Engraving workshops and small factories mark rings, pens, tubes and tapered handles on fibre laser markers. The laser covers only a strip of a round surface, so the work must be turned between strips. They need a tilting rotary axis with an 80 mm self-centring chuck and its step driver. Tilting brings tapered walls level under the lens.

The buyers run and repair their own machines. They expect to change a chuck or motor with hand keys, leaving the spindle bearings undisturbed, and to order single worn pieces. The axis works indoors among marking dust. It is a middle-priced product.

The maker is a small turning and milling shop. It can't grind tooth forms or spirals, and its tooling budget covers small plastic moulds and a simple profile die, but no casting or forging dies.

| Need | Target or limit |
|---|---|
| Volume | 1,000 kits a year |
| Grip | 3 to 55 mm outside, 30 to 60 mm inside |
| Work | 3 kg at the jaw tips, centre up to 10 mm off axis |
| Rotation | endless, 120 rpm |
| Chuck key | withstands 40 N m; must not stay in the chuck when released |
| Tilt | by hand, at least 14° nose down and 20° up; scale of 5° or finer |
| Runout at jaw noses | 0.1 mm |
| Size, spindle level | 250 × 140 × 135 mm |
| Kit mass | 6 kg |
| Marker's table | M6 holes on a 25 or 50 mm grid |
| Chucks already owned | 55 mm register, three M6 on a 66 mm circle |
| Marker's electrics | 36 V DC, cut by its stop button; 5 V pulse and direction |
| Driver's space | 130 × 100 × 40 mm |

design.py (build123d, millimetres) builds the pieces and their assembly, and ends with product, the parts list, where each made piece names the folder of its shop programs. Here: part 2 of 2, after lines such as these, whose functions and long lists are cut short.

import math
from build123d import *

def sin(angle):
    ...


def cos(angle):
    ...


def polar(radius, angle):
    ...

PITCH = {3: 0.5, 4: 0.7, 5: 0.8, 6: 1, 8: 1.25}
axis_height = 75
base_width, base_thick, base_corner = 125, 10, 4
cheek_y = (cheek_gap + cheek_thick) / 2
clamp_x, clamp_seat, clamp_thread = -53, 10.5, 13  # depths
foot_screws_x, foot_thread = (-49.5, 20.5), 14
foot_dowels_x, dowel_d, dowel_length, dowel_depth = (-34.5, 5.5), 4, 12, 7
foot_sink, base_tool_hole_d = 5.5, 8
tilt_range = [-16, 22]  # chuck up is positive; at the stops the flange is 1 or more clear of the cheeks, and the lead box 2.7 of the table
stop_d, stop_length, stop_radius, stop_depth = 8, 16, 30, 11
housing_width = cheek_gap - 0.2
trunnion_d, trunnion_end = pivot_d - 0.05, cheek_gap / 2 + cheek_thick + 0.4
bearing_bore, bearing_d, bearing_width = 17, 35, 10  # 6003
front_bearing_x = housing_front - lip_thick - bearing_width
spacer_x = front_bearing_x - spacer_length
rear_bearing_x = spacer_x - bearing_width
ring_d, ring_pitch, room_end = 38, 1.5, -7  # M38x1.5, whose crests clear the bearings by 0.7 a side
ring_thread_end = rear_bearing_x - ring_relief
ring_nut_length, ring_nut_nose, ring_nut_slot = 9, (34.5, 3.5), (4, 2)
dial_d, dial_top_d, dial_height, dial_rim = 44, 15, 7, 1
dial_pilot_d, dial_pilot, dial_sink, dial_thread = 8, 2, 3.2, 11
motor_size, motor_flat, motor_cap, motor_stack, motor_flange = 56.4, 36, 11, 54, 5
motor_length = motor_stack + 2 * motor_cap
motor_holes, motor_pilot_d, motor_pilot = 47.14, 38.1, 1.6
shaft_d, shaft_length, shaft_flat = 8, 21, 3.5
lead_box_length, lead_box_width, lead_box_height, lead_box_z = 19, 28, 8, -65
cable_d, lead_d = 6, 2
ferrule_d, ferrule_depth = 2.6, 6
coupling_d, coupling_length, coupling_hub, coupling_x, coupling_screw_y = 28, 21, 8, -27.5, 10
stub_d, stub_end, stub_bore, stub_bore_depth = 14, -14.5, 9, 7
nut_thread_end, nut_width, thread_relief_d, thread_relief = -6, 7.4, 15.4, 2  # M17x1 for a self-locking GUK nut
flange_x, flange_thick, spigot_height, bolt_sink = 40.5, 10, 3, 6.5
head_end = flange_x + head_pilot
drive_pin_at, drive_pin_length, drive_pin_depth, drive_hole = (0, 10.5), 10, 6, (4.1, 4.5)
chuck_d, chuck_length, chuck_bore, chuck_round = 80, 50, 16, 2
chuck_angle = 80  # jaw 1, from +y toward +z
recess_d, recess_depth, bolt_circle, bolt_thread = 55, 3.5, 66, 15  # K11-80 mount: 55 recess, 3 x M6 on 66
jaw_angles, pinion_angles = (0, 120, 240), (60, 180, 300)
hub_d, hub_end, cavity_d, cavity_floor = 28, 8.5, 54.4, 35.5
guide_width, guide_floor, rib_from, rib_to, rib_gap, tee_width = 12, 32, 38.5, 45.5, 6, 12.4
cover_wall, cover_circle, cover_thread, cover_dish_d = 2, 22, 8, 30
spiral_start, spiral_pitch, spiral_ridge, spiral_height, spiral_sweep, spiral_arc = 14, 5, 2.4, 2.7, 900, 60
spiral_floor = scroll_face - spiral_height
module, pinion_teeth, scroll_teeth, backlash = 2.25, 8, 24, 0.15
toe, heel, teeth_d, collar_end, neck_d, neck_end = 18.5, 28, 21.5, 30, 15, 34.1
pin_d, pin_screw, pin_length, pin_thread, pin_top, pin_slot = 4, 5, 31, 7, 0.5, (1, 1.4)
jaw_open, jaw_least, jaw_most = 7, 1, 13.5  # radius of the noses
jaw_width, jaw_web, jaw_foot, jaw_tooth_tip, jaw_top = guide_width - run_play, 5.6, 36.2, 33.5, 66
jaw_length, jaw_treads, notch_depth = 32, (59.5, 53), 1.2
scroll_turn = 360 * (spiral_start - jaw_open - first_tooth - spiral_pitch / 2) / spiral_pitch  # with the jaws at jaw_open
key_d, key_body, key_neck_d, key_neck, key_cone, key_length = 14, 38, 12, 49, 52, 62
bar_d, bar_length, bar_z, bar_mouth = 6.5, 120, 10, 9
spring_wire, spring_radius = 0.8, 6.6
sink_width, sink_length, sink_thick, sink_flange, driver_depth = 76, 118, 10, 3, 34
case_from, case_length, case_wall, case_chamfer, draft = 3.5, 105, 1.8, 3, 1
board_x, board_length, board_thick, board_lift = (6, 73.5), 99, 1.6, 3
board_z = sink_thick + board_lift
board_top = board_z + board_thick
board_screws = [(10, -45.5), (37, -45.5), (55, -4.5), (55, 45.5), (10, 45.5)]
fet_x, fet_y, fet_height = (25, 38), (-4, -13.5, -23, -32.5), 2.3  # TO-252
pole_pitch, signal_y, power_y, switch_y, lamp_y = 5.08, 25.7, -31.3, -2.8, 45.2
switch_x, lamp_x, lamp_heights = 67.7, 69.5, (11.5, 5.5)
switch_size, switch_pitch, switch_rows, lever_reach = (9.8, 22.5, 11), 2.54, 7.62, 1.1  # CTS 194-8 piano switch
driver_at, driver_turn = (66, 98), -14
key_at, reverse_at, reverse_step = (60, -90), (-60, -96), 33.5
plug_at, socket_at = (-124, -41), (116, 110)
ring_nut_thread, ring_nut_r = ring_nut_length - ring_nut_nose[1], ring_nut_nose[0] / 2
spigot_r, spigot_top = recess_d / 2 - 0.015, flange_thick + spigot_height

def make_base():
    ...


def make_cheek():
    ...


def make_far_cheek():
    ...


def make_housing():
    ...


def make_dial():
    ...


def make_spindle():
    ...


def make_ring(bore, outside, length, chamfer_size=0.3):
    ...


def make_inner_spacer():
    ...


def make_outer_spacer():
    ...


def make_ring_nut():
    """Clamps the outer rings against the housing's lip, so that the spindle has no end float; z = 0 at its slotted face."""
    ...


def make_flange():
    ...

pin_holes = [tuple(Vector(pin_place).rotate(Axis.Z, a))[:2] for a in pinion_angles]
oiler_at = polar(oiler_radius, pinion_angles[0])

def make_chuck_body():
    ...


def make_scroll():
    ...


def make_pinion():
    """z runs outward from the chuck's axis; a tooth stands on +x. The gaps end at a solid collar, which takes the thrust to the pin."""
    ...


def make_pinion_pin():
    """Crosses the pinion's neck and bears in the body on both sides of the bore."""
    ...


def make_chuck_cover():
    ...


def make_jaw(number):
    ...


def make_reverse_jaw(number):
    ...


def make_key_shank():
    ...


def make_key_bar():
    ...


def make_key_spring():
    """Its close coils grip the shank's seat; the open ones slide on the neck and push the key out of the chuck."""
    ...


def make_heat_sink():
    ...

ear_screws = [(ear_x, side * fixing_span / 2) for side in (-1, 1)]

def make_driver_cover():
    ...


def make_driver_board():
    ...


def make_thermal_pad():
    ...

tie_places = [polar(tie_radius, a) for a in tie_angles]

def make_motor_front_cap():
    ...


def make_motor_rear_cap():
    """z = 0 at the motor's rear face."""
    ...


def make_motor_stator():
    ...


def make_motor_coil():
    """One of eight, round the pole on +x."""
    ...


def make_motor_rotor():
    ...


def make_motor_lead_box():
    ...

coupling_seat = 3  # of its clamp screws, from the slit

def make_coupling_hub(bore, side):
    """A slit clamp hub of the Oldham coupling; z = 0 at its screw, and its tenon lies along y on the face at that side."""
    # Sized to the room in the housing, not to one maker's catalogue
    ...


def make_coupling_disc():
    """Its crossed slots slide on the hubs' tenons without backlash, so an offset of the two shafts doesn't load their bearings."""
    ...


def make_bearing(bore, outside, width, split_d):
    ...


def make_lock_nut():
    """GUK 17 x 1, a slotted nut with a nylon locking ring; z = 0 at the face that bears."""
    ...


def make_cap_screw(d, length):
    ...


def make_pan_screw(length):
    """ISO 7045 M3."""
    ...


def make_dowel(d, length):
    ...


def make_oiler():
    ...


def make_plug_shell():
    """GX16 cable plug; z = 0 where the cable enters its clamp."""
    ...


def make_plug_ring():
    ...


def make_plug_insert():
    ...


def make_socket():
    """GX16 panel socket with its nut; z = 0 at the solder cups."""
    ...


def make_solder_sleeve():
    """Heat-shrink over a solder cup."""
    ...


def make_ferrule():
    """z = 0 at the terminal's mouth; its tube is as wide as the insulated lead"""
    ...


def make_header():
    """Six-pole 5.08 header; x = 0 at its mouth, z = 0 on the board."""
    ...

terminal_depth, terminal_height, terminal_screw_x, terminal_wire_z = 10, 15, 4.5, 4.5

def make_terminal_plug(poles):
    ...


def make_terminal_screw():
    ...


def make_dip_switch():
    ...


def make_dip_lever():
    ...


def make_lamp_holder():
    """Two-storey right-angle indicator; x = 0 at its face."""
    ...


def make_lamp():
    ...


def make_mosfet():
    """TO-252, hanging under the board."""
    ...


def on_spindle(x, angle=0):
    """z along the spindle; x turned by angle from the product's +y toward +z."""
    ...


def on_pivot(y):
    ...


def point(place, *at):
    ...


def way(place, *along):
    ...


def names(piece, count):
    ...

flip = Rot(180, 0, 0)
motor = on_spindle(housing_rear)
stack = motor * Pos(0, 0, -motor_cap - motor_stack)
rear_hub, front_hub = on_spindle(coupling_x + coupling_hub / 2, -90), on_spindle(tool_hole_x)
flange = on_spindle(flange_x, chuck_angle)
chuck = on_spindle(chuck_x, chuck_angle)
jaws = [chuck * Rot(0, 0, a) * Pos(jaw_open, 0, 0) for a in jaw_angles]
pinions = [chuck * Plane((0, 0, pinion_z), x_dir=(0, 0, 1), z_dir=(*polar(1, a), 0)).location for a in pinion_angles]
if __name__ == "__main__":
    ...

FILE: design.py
    spares = [Plane((reverse_at[0] + k * reverse_step - jaw_tooth_tip, reverse_at[1], jaw_width / 2), x_dir=(0, -1, 0), z_dir=(1, 0, 0)).location for k in range(3)]
    key = Plane((*key_at, key_d / 2), x_dir=(0, 1, 0), z_dir=(1, 0, 0)).location
    plug = Plane((*plug_at, 9), x_dir=(0, 1, 0), z_dir=(1, 0, 0)).location
    socket = Plane((*socket_at, 9.5), x_dir=(0, -1, 0), z_dir=(-1, 0, 0)).location
    driver = Pos(*driver_at, sink_length / 2) * Rot(0, 0, driver_turn) * Rot(90, 0, 0)
    terminals = driver * Pos(board_x[1], 0, board_top)
    signal_poles = [signal_y + (2.5 - k) * pole_pitch for k in range(6)]  # PUL+, PUL-, DIR+, DIR-, ENA+, ENA-
    power_poles = [power_y + (2.5 - k) * pole_pitch for k in range(6)]  # GND, +VDC, A+, A-, B+, B-
    sides, cup_angles = (-1, 1), (135, 45, 225, 315)

    dowel, pinion, pinion_pin = make_dowel(dowel_d, dowel_length), make_pinion(), make_pinion_pin()
    bearing_inner, bearing_outer = make_bearing(bearing_bore, bearing_d, bearing_width, 22.8)
    motor_inner, motor_outer = make_bearing(shaft_d, 22, 7, 12.5)
    base_screw, clamp_screw, motor_screw = make_cap_screw(5, 16), make_cap_screw(4, 20), make_cap_screw(4, 12)
    chuck_bolt, coupling_screw = make_cap_screw(6, 16), make_cap_screw(3, 10)
    pan_6, pan_8, pan_10, tie_screw = make_pan_screw(6), make_pan_screw(8), make_pan_screw(10), make_pan_screw(70)
    coil, header, terminal_screw, dip_lever = make_motor_coil(), make_header(), make_terminal_screw(), make_dip_lever()
    sleeve, ferrule = make_solder_sleeve(), make_ferrule()
    mosfet, board_spacer = make_mosfet(), make_ring(3.2, 6, board_lift, 0.1)

    assembly = Compound(children=[
        Location() * make_base(),  # Base-1
        on_pivot(-cheek_y) * make_cheek(),  # Cheek-1
        on_pivot(cheek_y) * make_far_cheek(),  # Far cheek-1
        *[Pos(x, side * cheek_y, base_thick - dowel_length / 2) * dowel for side in sides for x in foot_dowels_x],  # Dowel
        *[Pos(x, side * cheek_y, foot_sink) * flip * base_screw for side in sides for x in foot_screws_x],  # Base screw
        *[Pos(clamp_x, side * cheek_y, axis_height + clamp_seat) * clamp_screw for side in sides],  # Clamp screw
        on_pivot(0) * make_housing(),  # Housing-1
        on_pivot(housing_width / 2 - stop_depth + stop_length) * Pos(0, -stop_radius) * make_dowel(stop_d, stop_length),  # Stop pin-1
        on_pivot(-trunnion_end) * make_dial(),  # Dial-1
        on_pivot(dial_sink - dial_height - trunnion_end) * make_cap_screw(3, 12),  # Dial screw-1
        *[on_spindle(x) * bearing_outer for x in (front_bearing_x, rear_bearing_x)],  # Bearing outer ring
        *[on_spindle(x) * bearing_inner for x in (front_bearing_x, rear_bearing_x)],  # Bearing inner ring
        on_spindle(spacer_x) * make_outer_spacer(),  # Outer spacer-1
        on_spindle(spacer_x) * make_inner_spacer(),  # Inner spacer-1
        on_spindle(rear_bearing_x - ring_nut_length) * make_ring_nut(),  # Ring nut-1
        on_spindle(0, chuck_angle) * make_spindle(),  # Spindle-1
        on_spindle(head_end - drive_pin_depth, chuck_angle) * Pos(*drive_pin_at) * make_dowel(dowel_d, drive_pin_length),  # Drive pin-1
        on_spindle(rear_bearing_x) * make_lock_nut(),  # Lock nut-1
        rear_hub * make_coupling_hub(shaft_d, 1),  # Coupling rear hub-1
        on_spindle(coupling_x + coupling_length / 2) * make_coupling_disc(),  # Coupling disc-1
        front_hub * make_coupling_hub(stub_d, -1),  # Coupling front hub-1
        *[hub * Pos(-coupling_screw_y, -coupling_seat) * Rot(90, 0, 0) * coupling_screw for hub in (rear_hub, front_hub)],  # Coupling screw
        motor * make_motor_front_cap(),  # Motor front cap-1
        stack * make_motor_stator(),  # Motor stator-1
        *[stack * Rot(0, 0, 45 * k) * coil for k in range(8)],  # Motor coil
        motor * Pos(0, 0, -motor_length) * make_motor_rear_cap(),  # Motor rear cap-1
        motor * make_motor_rotor(),  # Motor rotor-1
        *[motor * Pos(0, 0, z) * motor_outer for z in (-7, 1.5 - motor_length)],  # Motor bearing outer ring
        *[motor * Pos(0, 0, z) * motor_inner for z in (-7, 1.5 - motor_length)],  # Motor bearing inner ring
        *[motor * Pos(*at, 3 - motor_length) * flip * tie_screw for at in tie_places],  # Motor tie screw
        motor * Pos(0, -motor_size / 2, lead_box_z) * make_motor_lead_box(),  # Motor lead box-1
        *[motor * Pos(a * motor_holes / 2, b * motor_holes / 2, -motor_flange) * flip * motor_screw for a in sides for b in sides],  # Motor screw
        flange * make_flange(),  # Flange-1
        flange * Pos(0, 0, spigot_top) * make_cap_screw(8, 20),  # Flange screw-1
        *[flange * Pos(*polar(bolt_circle / 2, a), bolt_sink) * flip * chuck_bolt for a in jaw_angles],  # Chuck bolt
        chuck * make_chuck_body(),  # Chuck body-1
        chuck * Rot(0, 0, scroll_turn) * make_scroll(),  # Scroll-1
        *[place * pinion for place in pinions],  # Pinion
        *[chuck * Pos(*at, pin_top) * pinion_pin for at in pin_holes],  # Pinion pin
        chuck * make_chuck_cover(),  # Chuck cover-1
        *[chuck * Pos(*polar(cover_circle / 2, a), hub_end - cover_wall) * flip * pan_8 for a in jaw_angles],  # Chuck cover screw
        chuck * Pos(*oiler_at, chuck_length) * make_oiler(),  # Oiler-1
        jaws[0] * make_jaw(1),  # Jaw A-1
        jaws[1] * make_jaw(2),  # Jaw B-1
        jaws[2] * make_jaw(3),  # Jaw C-1
        spares[0] * make_reverse_jaw(1),  # Reverse jaw A-1
        spares[1] * make_reverse_jaw(2),  # Reverse jaw B-1
        spares[2] * make_reverse_jaw(3),  # Reverse jaw C-1
        key * make_key_shank(),  # Key shank-1
        key * Pos(-bar_length / 2, 0, bar_z) * Rot(0, 90, 0) * make_key_bar(),  # Key bar-1
        key * Pos(0, 0, key_body + spring_wire / 2) * make_key_spring(),  # Key spring-1
        plug * make_plug_shell(),  # Plug shell-1
        plug * make_plug_ring(),  # Plug ring-1
        plug * make_plug_insert(),  # Plug insert-1
        socket * make_socket(),  # Lead socket-1
        *[socket * Pos(*polar(3.5, a), -6) * sleeve for a in cup_angles],  # Solder sleeve
        driver * make_heat_sink(),  # Heat sink-1
        driver * Pos(sum(fet_x) / 2, sum(fet_y) / 4, sink_thick) * make_thermal_pad(),  # Thermal pad-1
        *[driver * Pos(*at, sink_thick) * board_spacer for at in board_screws],  # Board spacer
        driver * Pos(0, 0, board_z) * make_driver_board(),  # Driver board-1
        *[driver * Pos(x, y, board_z) * mosfet for y in fet_y for x in fet_x],  # MOSFET
        *[driver * Pos(*at, board_top) * pan_10 for at in board_screws],  # Board screw
        terminals * Pos(0, signal_y) * header,  # Signal header-1
        terminals * Pos(0, power_y) * header,  # Power header-1
        driver * Pos(switch_x, switch_y, board_top) * make_dip_switch(),  # DIP switch-1
        *[driver * Pos(switch_x + switch_size[0] / 2 - 2, switch_y + (k - 3.5) * switch_pitch, board_top + 10) * dip_lever for k in range(8)],  # DIP lever
        driver * Pos(lamp_x, lamp_y, board_top) * make_lamp_holder(),  # Lamp holder-1
        driver * Pos(lamp_x, lamp_y, board_top + lamp_heights[0]) * make_lamp(),  # Power lamp-1
        driver * Pos(lamp_x, lamp_y, board_top + lamp_heights[1]) * make_lamp(),  # Alarm lamp-1
        driver * make_driver_cover(),  # Driver cover-1
        *[driver * Pos(*at, sink_thick + case_wall) * pan_6 for at in ear_screws],  # Driver cover screw
        terminals * Pos(0, signal_y + pole_pitch) * make_terminal_plug(4),  # Signal plug-1
        terminals * Pos(0, signal_y - 2 * pole_pitch) * make_terminal_plug(2),  # Enable plug-1
        terminals * Pos(0, power_y) * make_terminal_plug(6),  # Power plug-1
        *[terminals * Pos(terminal_screw_x, y, terminal_height - 4) * terminal_screw for y in signal_poles[:4]],  # Signal terminal
        *[terminals * Pos(terminal_screw_x, y, terminal_height - 4) * terminal_screw for y in signal_poles[4:]],  # Enable terminal
        *[terminals * Pos(terminal_screw_x, y, terminal_height - 4) * terminal_screw for y in power_poles],  # Power terminal
        *[terminals * Pos(terminal_depth, y, terminal_wire_z) * Rot(0, 90, 0) * ferrule for y in power_poles[2:]],  # Ferrule
    ])

    stepper = "NEMA 23 stepper motor 57 x 76, two-phase, 1.8 deg, 3 A, 1.8 N m"
    oldham = "Oldham flexible coupling D28 L21, clamp hubs, bores 8 and 14, 4 N m, 0.2 mm offset"
    gx16 = "GX16-4 cable plug, 5 A"
    lamps = "two-storey 3 mm LED board indicator, green and red"
    dip = "piano DIP switch, 8 ways"
    plug_poles = {"Signal": 4, "Enable": 2, "Power": 6}
    terminal_plugs = {name: f"pluggable screw terminal block 5.08, {poles} poles, 12 A" for name, poles in plug_poles.items()}
    alloy, case_steel, tough_steel = "aluminium 6061-T6", "case-hardening steel 16MnCr5", "alloy steel 42CrMo4"
    centre = [0, 0, axis_height]
    X, Y, Z, BACK, NEAR, DOWN = [1, 0, 0], [0, 1, 0], [0, 0, 1], [-1, 0, 0], [0, -1, 0], [0, 0, -1]
    face, behind, outward, inward = way(driver, 0, 0, 1), way(driver, 0, 0, -1), way(driver, 1, 0, 0), way(driver, -1, 0, 0)
    jaw_range = [jaw_least - jaw_open, jaw_most - jaw_open]
    key_degrees = 360 / spiral_pitch * scroll_teeth / pinion_teeth  # for each millimetre of jaw travel
    motor_case = ["Motor front cap-1", "Motor stator-1", *names("Motor coil", 8), "Motor rear cap-1", "Motor lead box-1",
                  *names("Motor bearing outer ring", 2), *names("Motor tie screw", 4)]
    motor_shaft = ["Motor rotor-1", *names("Motor bearing inner ring", 2)]
    coupling = ["Coupling rear hub-1", "Coupling disc-1", "Coupling front hub-1"]
    headers = ["Signal header-1", "Power header-1"]
    coil_centre, coil_radius = (-141, -84), 36
    cable_coil = [["stand", [coil_centre[0] + (coil_radius + grow) * cos(a), coil_centre[1] + (coil_radius + grow - 8) * sin(a), z], [sin(a), -cos(a), 0]]
                  for grow, z, angles in ((7, 3, (-90, -180)), (0, 3, (90, 0, -90, -180)), (-7, 3, (90, 0)), (-7, 5, (-90,)), (-4, 9, (-180,)),
                                          (-2, 9.5, (90, 0)), (3, 9.5, (-90, -180)), (1, 16, (90, 0)), (-2, 16, (-90,)))
                  for a in angles]

    product = {
        "name": "Laser marking rotary chuck axis, 80 mm, with step driver",
        "yearly": 1000,
        "pieces": {
            "Base": {"folder": "base", "material": alloy, "finish": "aluminium"},
            "Cheek": {"folder": "cheek", "material": alloy, "finish": "aluminium"},
            "Far cheek": {"folder": "far_cheek", "material": alloy, "finish": "aluminium"},
            "Housing": {"folder": "housing", "material": alloy, "finish": "aluminium",
                        "threads": [{"male": False, "d": ring_d, "pitch": ring_pitch, "from": [room_end, 0, 0], "to": [ring_thread_end, 0, 0]}]},
            "Dial": {"folder": "dial", "material": alloy, "finish": "#0a9be0 anodised aluminium"},
            "Spindle": {"folder": "spindle", "material": "steel C45", "finish": "steel",
                        "threads": [{"male": True, "d": 17, "pitch": 1, "from": [0, 0, nut_thread_end], "to": [0, 0, rear_bearing_x]}]},
            "Inner spacer": {"folder": "inner_spacer", "material": "mild steel S235", "finish": "steel"},
            "Outer spacer": {"folder": "outer_spacer", "material": "mild steel S235", "finish": "steel"},
            "Ring nut": {"folder": "ring_nut", "material": "mild steel S235", "finish": "blackened steel",
                         "threads": [{"male": True, "d": ring_d, "pitch": ring_pitch, "from": [0, 0, 0], "to": [0, 0, ring_nut_thread]}]},
            "Flange": {"folder": "flange", "material": alloy, "finish": "aluminium"},
            "Chuck body": {"folder": "chuck_body", "material": "steel C45", "finish": "steel",
                           "threads": [{"male": False, "d": pin_screw, "pitch": PITCH[pin_screw], "from": [*at, 0], "to": [*at, pin_thread + 2]} for at in pin_holes]},
            "Scroll": {"folder": "scroll", "material": case_steel, "finish": "steel"},
            "Pinion": {"folder": "pinion", "material": case_steel, "finish": "steel"},
            "Pinion pin": {"folder": "pinion_pin", "material": tough_steel, "finish": "blackened steel",
                           "threads": [{"male": True, "d": pin_screw, "pitch": PITCH[pin_screw], "from": [0, 0, 0], "to": [0, 0, pin_thread]}]},
            "Chuck cover": {"folder": "chuck_cover", "material": "PA6-GF30", "finish": "black plastic"},
            **{f"Jaw {n}": {"folder": f"jaw_{n.lower()}", "material": tough_steel, "finish": "steel"} for n in "ABC"},
            **{f"Reverse jaw {n}": {"folder": f"reverse_jaw_{n.lower()}", "material": tough_steel, "finish": "steel"} for n in "ABC"},
            "Key shank": {"folder": "key_shank", "material": tough_steel, "finish": "#77736e steel"},
            "Key bar": {"folder": "key_bar", "material": tough_steel, "finish": "#77736e steel"},
            "Key spring": {"folder": "key_spring", "material": "spring steel", "finish": "blackened steel", "flexible": True},
            "Heat sink": {"folder": "heat_sink", "material": "aluminium 6063-T6", "finish": "#1d1d20 anodised aluminium"},
            "Driver cover": {"folder": "driver_cover", "material": "ABS V0", "finish": "#26262a plastic"},
            "Driver board": {"folder": "driver_board", "material": "FR4", "finish": "green plastic"},
            "Thermal pad": {"folder": "thermal_pad", "material": "silicone", "finish": "grey rubber"},
            "Dowel": {"bought": "ISO2338 4x12"},
            "Stop pin": {"bought": "ISO2338 8x16"},
            "Drive pin": {"bought": "ISO2338 4x10"},
            "Base screw": {"bought": "ISO4762 M5x16"},
            "Clamp screw": {"bought": "ISO4762 M4x20"},  # class 10.9, tightened to 4 kN
            "Dial screw": {"bought": "ISO4762 M3x12", "finish": "stainless steel"},
            "Motor screw": {"bought": "ISO4762 M4x12", "finish": "stainless steel"},
            "Flange screw": {"bought": "ISO4762 M8x20"},
            "Chuck bolt": {"bought": "ISO4762 M6x16"},
            "Coupling screw": {"bought": "ISO4762 M3x10"},
            "Chuck cover screw": {"bought": "ISO7045 M3x8"},
            "Board screw": {"bought": "ISO7045 M3x10"},
            "Driver cover screw": {"bought": "ISO7045 M3x6", "finish": "blackened steel"},
            "Bearing outer ring": {"bought": "BEARING 6003"},
            "Bearing inner ring": {"bought": "BEARING 6003"},
            "Lock nut": {"bought": "self-locking bearing nut GUK M17x1", "material": "steel", "finish": "steel",
                         "threads": [{"male": False, "d": 17, "pitch": 1, "from": [0, 0, 0], "to": [0, 0, -nut_width]}]},
            **{f"Coupling {end} hub": {"bought": oldham, "material": "aluminium", "finish": "aluminium", "grams": grams,
                                       "threads": [{"male": False, "d": 3, "pitch": PITCH[3], "from": [-coupling_screw_y, 0.5, 0], "to": [-coupling_screw_y, 9, 0]}]}
               for end, grams in (("rear", 12), ("front", 10))},
            "Coupling disc": {"bought": oldham, "material": "acetal (POM)", "finish": "black plastic", "grams": 2},
            "Motor front cap": {"bought": stepper, "material": "aluminium", "finish": "aluminium", "grams": 62},
            "Motor rear cap": {"bought": stepper, "material": "aluminium", "finish": "aluminium", "grams": 56},
            "Motor stator": {"bought": stepper, "material": "steel", "finish": "#1c1c26 paint", "grams": 520},
            "Motor coil": {"bought": stepper, "material": "copper", "finish": "copper", "grams": 16},
            "Motor rotor": {"bought": stepper, "material": "steel", "finish": "steel", "grams": 290},
            "Motor bearing outer ring": {"bought": stepper, "material": "steel", "finish": "steel", "grams": 8},
            "Motor bearing inner ring": {"bought": stepper, "material": "steel", "finish": "steel", "grams": 4},
            "Motor tie screw": {"bought": stepper, "material": "steel", "finish": "zinc steel", "grams": 4},
            "Motor lead box": {"bought": stepper, "material": "PA6", "finish": "black plastic", "grams": 4},
            "Oiler": {"bought": "press-in ball oiler 6 x 6", "material": "brass", "finish": "brass", "grams": 1},
            "Plug shell": {"bought": gx16, "material": "zinc", "finish": "chrome", "grams": 11},
            "Plug ring": {"bought": gx16, "material": "zinc", "finish": "chrome", "grams": 3},
            "Plug insert": {"bought": gx16, "material": "bakelite", "finish": "black plastic", "grams": 4},
            "Lead socket": {"bought": "GX16-4 panel socket with nut, 5 A", "material": "zinc", "finish": "chrome", "grams": 12},
            "Solder sleeve": {"bought": "heat-shrink sleeve 3.2, 9 long", "material": "LDPE", "finish": "black plastic"},
            "Ferrule": {"bought": "insulated wire-end ferrule 0.75 x 6", "material": "copper", "finish": "#2456b8 plastic", "grams": 0.1},
            "Board spacer": {"bought": "nylon spacer 3.2 x 6 x 3", "material": "PA6", "finish": "white plastic"},
            "MOSFET": {"bought": "MOSFET QM6006D, 60 V, TO-252", "material": "plastic", "finish": "black plastic", "grams": 0.3},
            "Signal header": {"bought": "signal header MSTBA 5.08, 6 poles", "material": "PA6", "finish": "#78c078 plastic", "grams": 2.5},
            "Power header": {"bought": "power header MSTBA 5.08, 6 poles, 12 A", "material": "PA6", "finish": "#78c078 plastic", "grams": 2.5},
            "DIP switch": {"bought": dip, "material": "PBT-GF30", "finish": "#2456b8 plastic", "grams": 2},
            "DIP lever": {"bought": dip, "material": "PA6", "finish": "white plastic"},
            "Lamp holder": {"bought": lamps, "material": "PA6", "finish": "black plastic"},
            "Power lamp": {"bought": lamps, "material": "plastic", "finish": "#1c7a30 plastic"},
            "Alarm lamp": {"bought": lamps, "material": "plastic", "finish": "#a01818 plastic"},
            **{f"{name} plug": {"bought": sold, "material": "PA6", "finish": "#78c078 plastic"} for name, sold in terminal_plugs.items()},
            **{f"{name} terminal": {"bought": sold, "material": "steel", "finish": "zinc steel"} for name, sold in terminal_plugs.items()},
        },
        "bodies": {
            "stand": ["Base-1", "Cheek-1", "Far cheek-1"],
            "head": ["Housing-1", "Stop pin-1", "Dial-1", "Dial screw-1", *names("Bearing outer ring", 2), "Outer spacer-1", "Ring nut-1",
                     *motor_case, *names("Motor screw", 4)],
            "spindle": ["Spindle-1", *names("Bearing inner ring", 2), "Inner spacer-1", "Lock nut-1", *coupling, *names("Coupling screw", 2),
                        *motor_shaft, "Drive pin-1", "Flange-1", "Flange screw-1", *names("Chuck bolt", 3), "Chuck body-1",
                        *names("Pinion pin", 3), "Chuck cover-1", *names("Chuck cover screw", 3), "Oiler-1"],
            "scroll": ["Scroll-1"],
            **{f"pinion {k}": [f"Pinion-{k}"] for k in (1, 2, 3)},
            **{f"jaw {n}": [f"Jaw {n}-1"] for n in "ABC"},
        },
        "joints": [
            {"name": "tilt", "type": "hinge", "on": "stand", "moves": "head", "at": centre, "axis": NEAR, "range": tilt_range,
             "holds_by": ["Cheek-1", "Housing-1"]},  # both slit cheeks clamp, about 70 N m together
            {"name": "spindle", "type": "hinge", "on": "head", "moves": "spindle", "at": centre, "axis": X},
            # The key's range is the gripping range; wound further, it lets the jaws out to be changed
            {"name": "key", "type": "hinge", "on": "spindle", "moves": "pinion 1", "at": point(pinions[0], 0, 0, neck_end),
             "axis": way(pinions[0], 0, 0, 1), "range": [travel * key_degrees for travel in jaw_range]},
            *[{"name": f"pinion {k}", "type": "hinge", "on": "spindle", "moves": f"pinion {k}", "at": point(pinions[k - 1], 0, 0, neck_end),
               "axis": way(pinions[k - 1], 0, 0, 1)} for k in (2, 3)],
            {"name": "scroll", "type": "hinge", "on": "spindle", "moves": "scroll", "at": point(chuck, 0, 0, spiral_floor), "axis": X},
            *[{"name": f"jaw {n}", "type": "slide", "on": "spindle", "moves": f"jaw {n}", "at": point(place, jaw_length / 2, 0, rib_to),
               "axis": way(place, 1, 0, 0), "range": [jaw_range[0], chuck_d / 2 - jaw_open], "comes_out": True} for n, place in zip("ABC", jaws)],
        ],
        "couples": [
            {"follows": "scroll", "drive": "key", "ratio": -pinion_teeth / scroll_teeth, "between": ["Scroll-1", "Pinion-1"]},
            *[{"follows": f"pinion {k}", "drive": "scroll", "ratio": -scroll_teeth / pinion_teeth, "between": [f"Pinion-{k}", "Scroll-1"]} for k in (2, 3)],
            *[{"follows": f"jaw {n}", "drive": "scroll", "ratio": -spiral_pitch / 360, "between": [f"Jaw {n}-1", "Scroll-1"]} for n in "ABC"],
        ],
        "stops": [*[{"joint": "tilt", "at": end, "between": ["Stop pin-1", "Far cheek-1"]} for end in tilt_range],
                  {"joint": "jaw A", "at": jaw_range[0], "between": ["Jaw A-1", "Jaw B-1"]}],
        "drives": [{"joint": "spindle", "by": ["Motor stator-1", "Motor rotor-1"], "rated": 1.2, "peak": 1.8, "speed": 720, "brake": False}],
        # The stand is steady by itself with 3 kg at the jaw tips; for longer work, two M6 screws of the marker's table hold it by its rear slots
        "tools": [{"on": "Chuck body-1", "at": point(chuck, 0, 0, jaw_top), "payload_kg": 3}],
        # Ring nut, pinion pins, chuck bolts, and the motor and coupling screws go in with thread-locker; the flange screw takes 20 N m
        "joins": [
            *[[name, "Base-1", "press"] for name in names("Dowel", 4)],
            ["Stop pin-1", "Housing-1", "press"],
            *[[name, "Spindle-1", "press"] for name in names("Bearing inner ring", 2) + ["Drive pin-1"]],
            ["Coupling rear hub-1", "Motor rotor-1", "clamp"],
            ["Coupling front hub-1", "Spindle-1", "clamp"],
            ["Oiler-1", "Chuck body-1", "press"],
            ["Key bar-1", "Key shank-1", "press"],
            ["Key spring-1", "Key shank-1", "press"],  # its close coils are sprung on
            ["Thermal pad-1", "Heat sink-1", "glue"],  # a soft, self-adhesive, ceramic-filled gap pad
            *[[name, "Driver board-1", "solder"] for name in headers + ["DIP switch-1", "Lamp holder-1"] + names("MOSFET", 8)],
            *[[name, "Lead socket-1", "press"] for name in names("Solder sleeve", 4)],  # shrunk on by heat
            *[[name, "Lamp holder-1", "press"] for name in ("Power lamp-1", "Alarm lamp-1")],  # held by their bent, soldered legs
            *[[copy, f"{name} plug-1", "press"] for name, poles in plug_poles.items()
              for copy in names(f"{name} terminal", poles)],  # captive screws, threaded into the plugs' wire cages
            # The three plugs hold by their sprung contacts and latches, and pull off by hand
            ["Signal plug-1", "Signal header-1", "press"],
            ["Enable plug-1", "Signal header-1", "press"],
            ["Power plug-1", "Power header-1", "press"],
            *[[name, "Power plug-1", "press"] for name in names("Ferrule", 4)],  # clamped by the terminals' screw cages
        ],
        # Rails: +VDC, 24 to 50 V (36 V, 3 A from the marker's supply, which its stop button cuts) at the power plug, 1.2 A at full load
        #   (1.8 A at 24 V), through a slow 2.5 A fuse and a MOSFET that blocks a reversed supply;
        #   a shunt in the bridges' feed shuts them down at 12 A;
        #   +12 V, 0.1 A from the board's step-down converter, for the gate drivers; +5 V for the optocouplers; +3.3 V for the controller.
        # Motor: phases A and B, 3 A (4.2 A peak), each from a bridge of four MOSFETs; power plug, four leads, GX16 socket and plug,
        # Inputs: PUL, DIR and ENA, 5 V, 12 mA, from the marker's control card to the signal plugs. There is no brake, encoder or fan.
        "cables": [
            {"d": cable_d, "finish": "black rubber", "through": [
                ["head", point(motor, 0, -(motor_size + lead_box_height) / 2, lead_box_z + lead_box_length / 2 - 8), X],
                ["stand", [-66, -20, 33], [0, -1, -0.6]],
                ["stand", [-69, -54, 14], [-0.2, -1, -0.55]],
                ["stand", [-84, -86, 3], [-0.6, -1, 0]],
                *cable_coil,
                ["stand", [-180, -76, 18], Y],
                ["stand", [-145, -46, 10], X],
                ["stand", point(plug, 0, 0, 0), X],
                ["stand", point(plug, 0, 0, 22), X]]},
            *[{"d": lead_d, "finish": colour + " plastic", "through": [
                ["stand", point(terminals, terminal_depth - ferrule_depth, y, terminal_wire_z), outward],
                ["stand", point(terminals, terminal_depth + 7, y, terminal_wire_z), outward],
                ["stand", point(terminals, terminal_depth + 16, y, -6), behind],
                ["stand", point(socket, *polar(5, angle), -18), BACK],
                ["stand", point(socket, *polar(3.5, angle), -7), BACK],
                ["stand", point(socket, *polar(3.5, angle), 0), BACK]]}
              for y, angle, colour in zip(power_poles[2:], cup_angles, ("#c0281e", "black") * 2)],
        ],
        "order": [
            {"group": "chuck", "steps": [
                {"put": ["Chuck body-1"]},
                *[{"put": [f"Jaw {n}-1"], "from": way(place, 1, 0, 0), "travel": 40} for n, place in zip("ABC", jaws)],
                {"put": ["Scroll-1"], "from": BACK, "travel": 45},
                *[{"put": [name], "from": way(place, 0, 0, 1), "travel": 35} for name, place in zip(names("Pinion", 3), pinions)],
                {"put": names("Pinion pin", 3), "from": BACK, "travel": 30},
                {"put": ["Chuck cover-1"], "from": BACK, "travel": 15},
                {"put": names("Chuck cover screw", 3), "from": BACK, "travel": 20},
                {"put": ["Oiler-1"], "from": X, "travel": 25},
                {"put": ["Flange-1"], "from": BACK, "travel": 15},
                {"put": names("Chuck bolt", 3), "from": BACK, "travel": 25}]},
            {"group": "spindle", "steps": [
                {"put": ["Spindle-1"]},
                {"put": ["Drive pin-1"], "from": X, "travel": 15},
                {"put": ["Bearing outer ring-1", "Bearing inner ring-1"], "from": BACK, "travel": 50},  # pressed on by the inner ring
                {"put": ["Inner spacer-1"], "from": BACK, "travel": 40},
                {"put": ["Outer spacer-1"], "from": BACK, "travel": 40},
                {"put": ["Bearing outer ring-2", "Bearing inner ring-2"], "from": BACK, "travel": 30},
                {"put": ["Lock nut-1"], "from": BACK, "travel": 20}]},  # in the open, with a hook spanner or socket
            {"group": "motor", "steps": [
                {"put": motor_case + motor_shaft},
                {"put": coupling, "from": X, "travel": 25},
                {"put": ["Coupling screw-1"], "from": NEAR, "travel": 50}]},
            {"group": "head", "steps": [
                {"put": ["Housing-1"]},
                {"put": ["Stop pin-1"], "from": Y, "travel": 25},
                {"put": ["@spindle"], "from": BACK, "travel": 80},  # the outer rings slide into the H7 seat
                {"put": ["Ring nut-1"], "from": BACK, "travel": 35},  # a four-peg socket on a straight driver enters its face slots
                {"put": ["@motor"], "from": BACK, "travel": 30},
                {"put": ["Coupling screw-2"], "from": DOWN, "travel": 50},
                {"put": names("Motor screw", 4), "from": BACK, "travel": 90},
                {"put": ["Cheek-1"], "from": NEAR, "travel": 15},
                {"put": ["Far cheek-1"], "from": Y, "travel": 15}]},
            {"put": ["Base-1"]},
            {"put": names("Dowel", 4), "from": Z, "travel": 15},
            {"put": ["@head"], "from": Z, "travel": 20},
            {"put": names("Base screw", 4), "from": DOWN, "travel": 25},
            {"put": names("Clamp screw", 2), "from": Z, "travel": 55},
            {"put": ["Dial-1"], "from": NEAR, "travel": 25},
            {"put": ["Dial screw-1"], "from": NEAR, "travel": 30},
            {"put": ["@chuck"], "from": X, "travel": 15},
            {"put": ["Flange screw-1"], "from": X, "travel": 90},  # between the open jaws; chuck and flange come off the same way
            {"group": "board", "steps": [
                {"put": ["Driver board-1"]},
                {"put": names("MOSFET", 8), "from": behind, "travel": 10},
                {"put": ["DIP switch-1", *names("DIP lever", 8)], "from": face, "travel": 20},
                {"put": ["Lamp holder-1", "Power lamp-1", "Alarm lamp-1"], "from": face, "travel": 20},
                {"put": headers, "from": face, "travel": 20}]},
            {"group": "driver", "steps": [
                {"put": ["Heat sink-1"]},
                {"put": ["Thermal pad-1", *names("Board spacer", len(board_screws))], "from": face, "travel": 30},
                {"put": ["@board"], "from": face, "travel": 30},
                {"put": names("Board screw", len(board_screws)), "from": face, "travel": 35},
                {"put": ["Driver cover-1"], "from": face, "travel": 30},
                {"put": names("Driver cover screw", 2), "from": face, "travel": 35},
                *[{"put": [f"{name} plug-1", *names(f"{name} terminal", poles)], "from": outward, "travel": 15}
                  for name, poles in plug_poles.items()]]},
            {"put": ["@driver"], "from": Z, "travel": 125},
            {"group": "key", "steps": [
                {"put": ["Key shank-1"]},
                {"put": ["Key bar-1"], "from": NEAR, "travel": 70},
                {"put": ["Key spring-1"], "from": X, "travel": 30}]},
            {"put": ["@key"], "from": NEAR, "travel": 70},
            {"put": [f"Reverse jaw {n}-1" for n in "ABC"], "from": Z, "travel": 20},
            {"put": ["Plug shell-1", "Plug ring-1", "Plug insert-1"], "from": BACK, "travel": 40},
            {"put": ["Lead socket-1"], "from": Y, "travel": 30},
            {"put": names("Solder sleeve", 4), "from": X, "travel": 10},
            {"put": names("Ferrule", 4), "from": outward, "travel": 10},  # crimped on the leads first
        ],
        "show": [
            {"move": {"key": -4 * key_degrees}, "seconds": 1.2},
            {"move": {"spindle": 360}, "seconds": 2, "steady": True},
            {"move": {"tilt": 20}, "seconds": 0.8},
            {"move": {"spindle": 0}, "seconds": 1.6, "steady": True},
            {"move": {"tilt": -14}, "seconds": 0.8},
            {"move": {"tilt": 0, "key": 4 * key_degrees}, "seconds": 1.2},
        ],
        "beside": ["Heat sink-1", "Key shank-1", "Key bar-1", "Key spring-1", *[f"Reverse jaw {n}-1" for n in "ABC"]],
        "part_of": "laser marking machine",
        "spec": {"grams": 5400, "volts": 36, "mates": [["Housing-1", "NEMA 23"], ["Flange-1", "PCD 66"]],
                 "loads": [{"on": "Chuck body-1", "newtons": 30, "way": DOWN, "at": point(chuck, 0, 0, jaw_top)},
                           {"joint": "key", "newton_metres": 40}, {"joint": "tilt", "newton_metres": 5}]},
    }
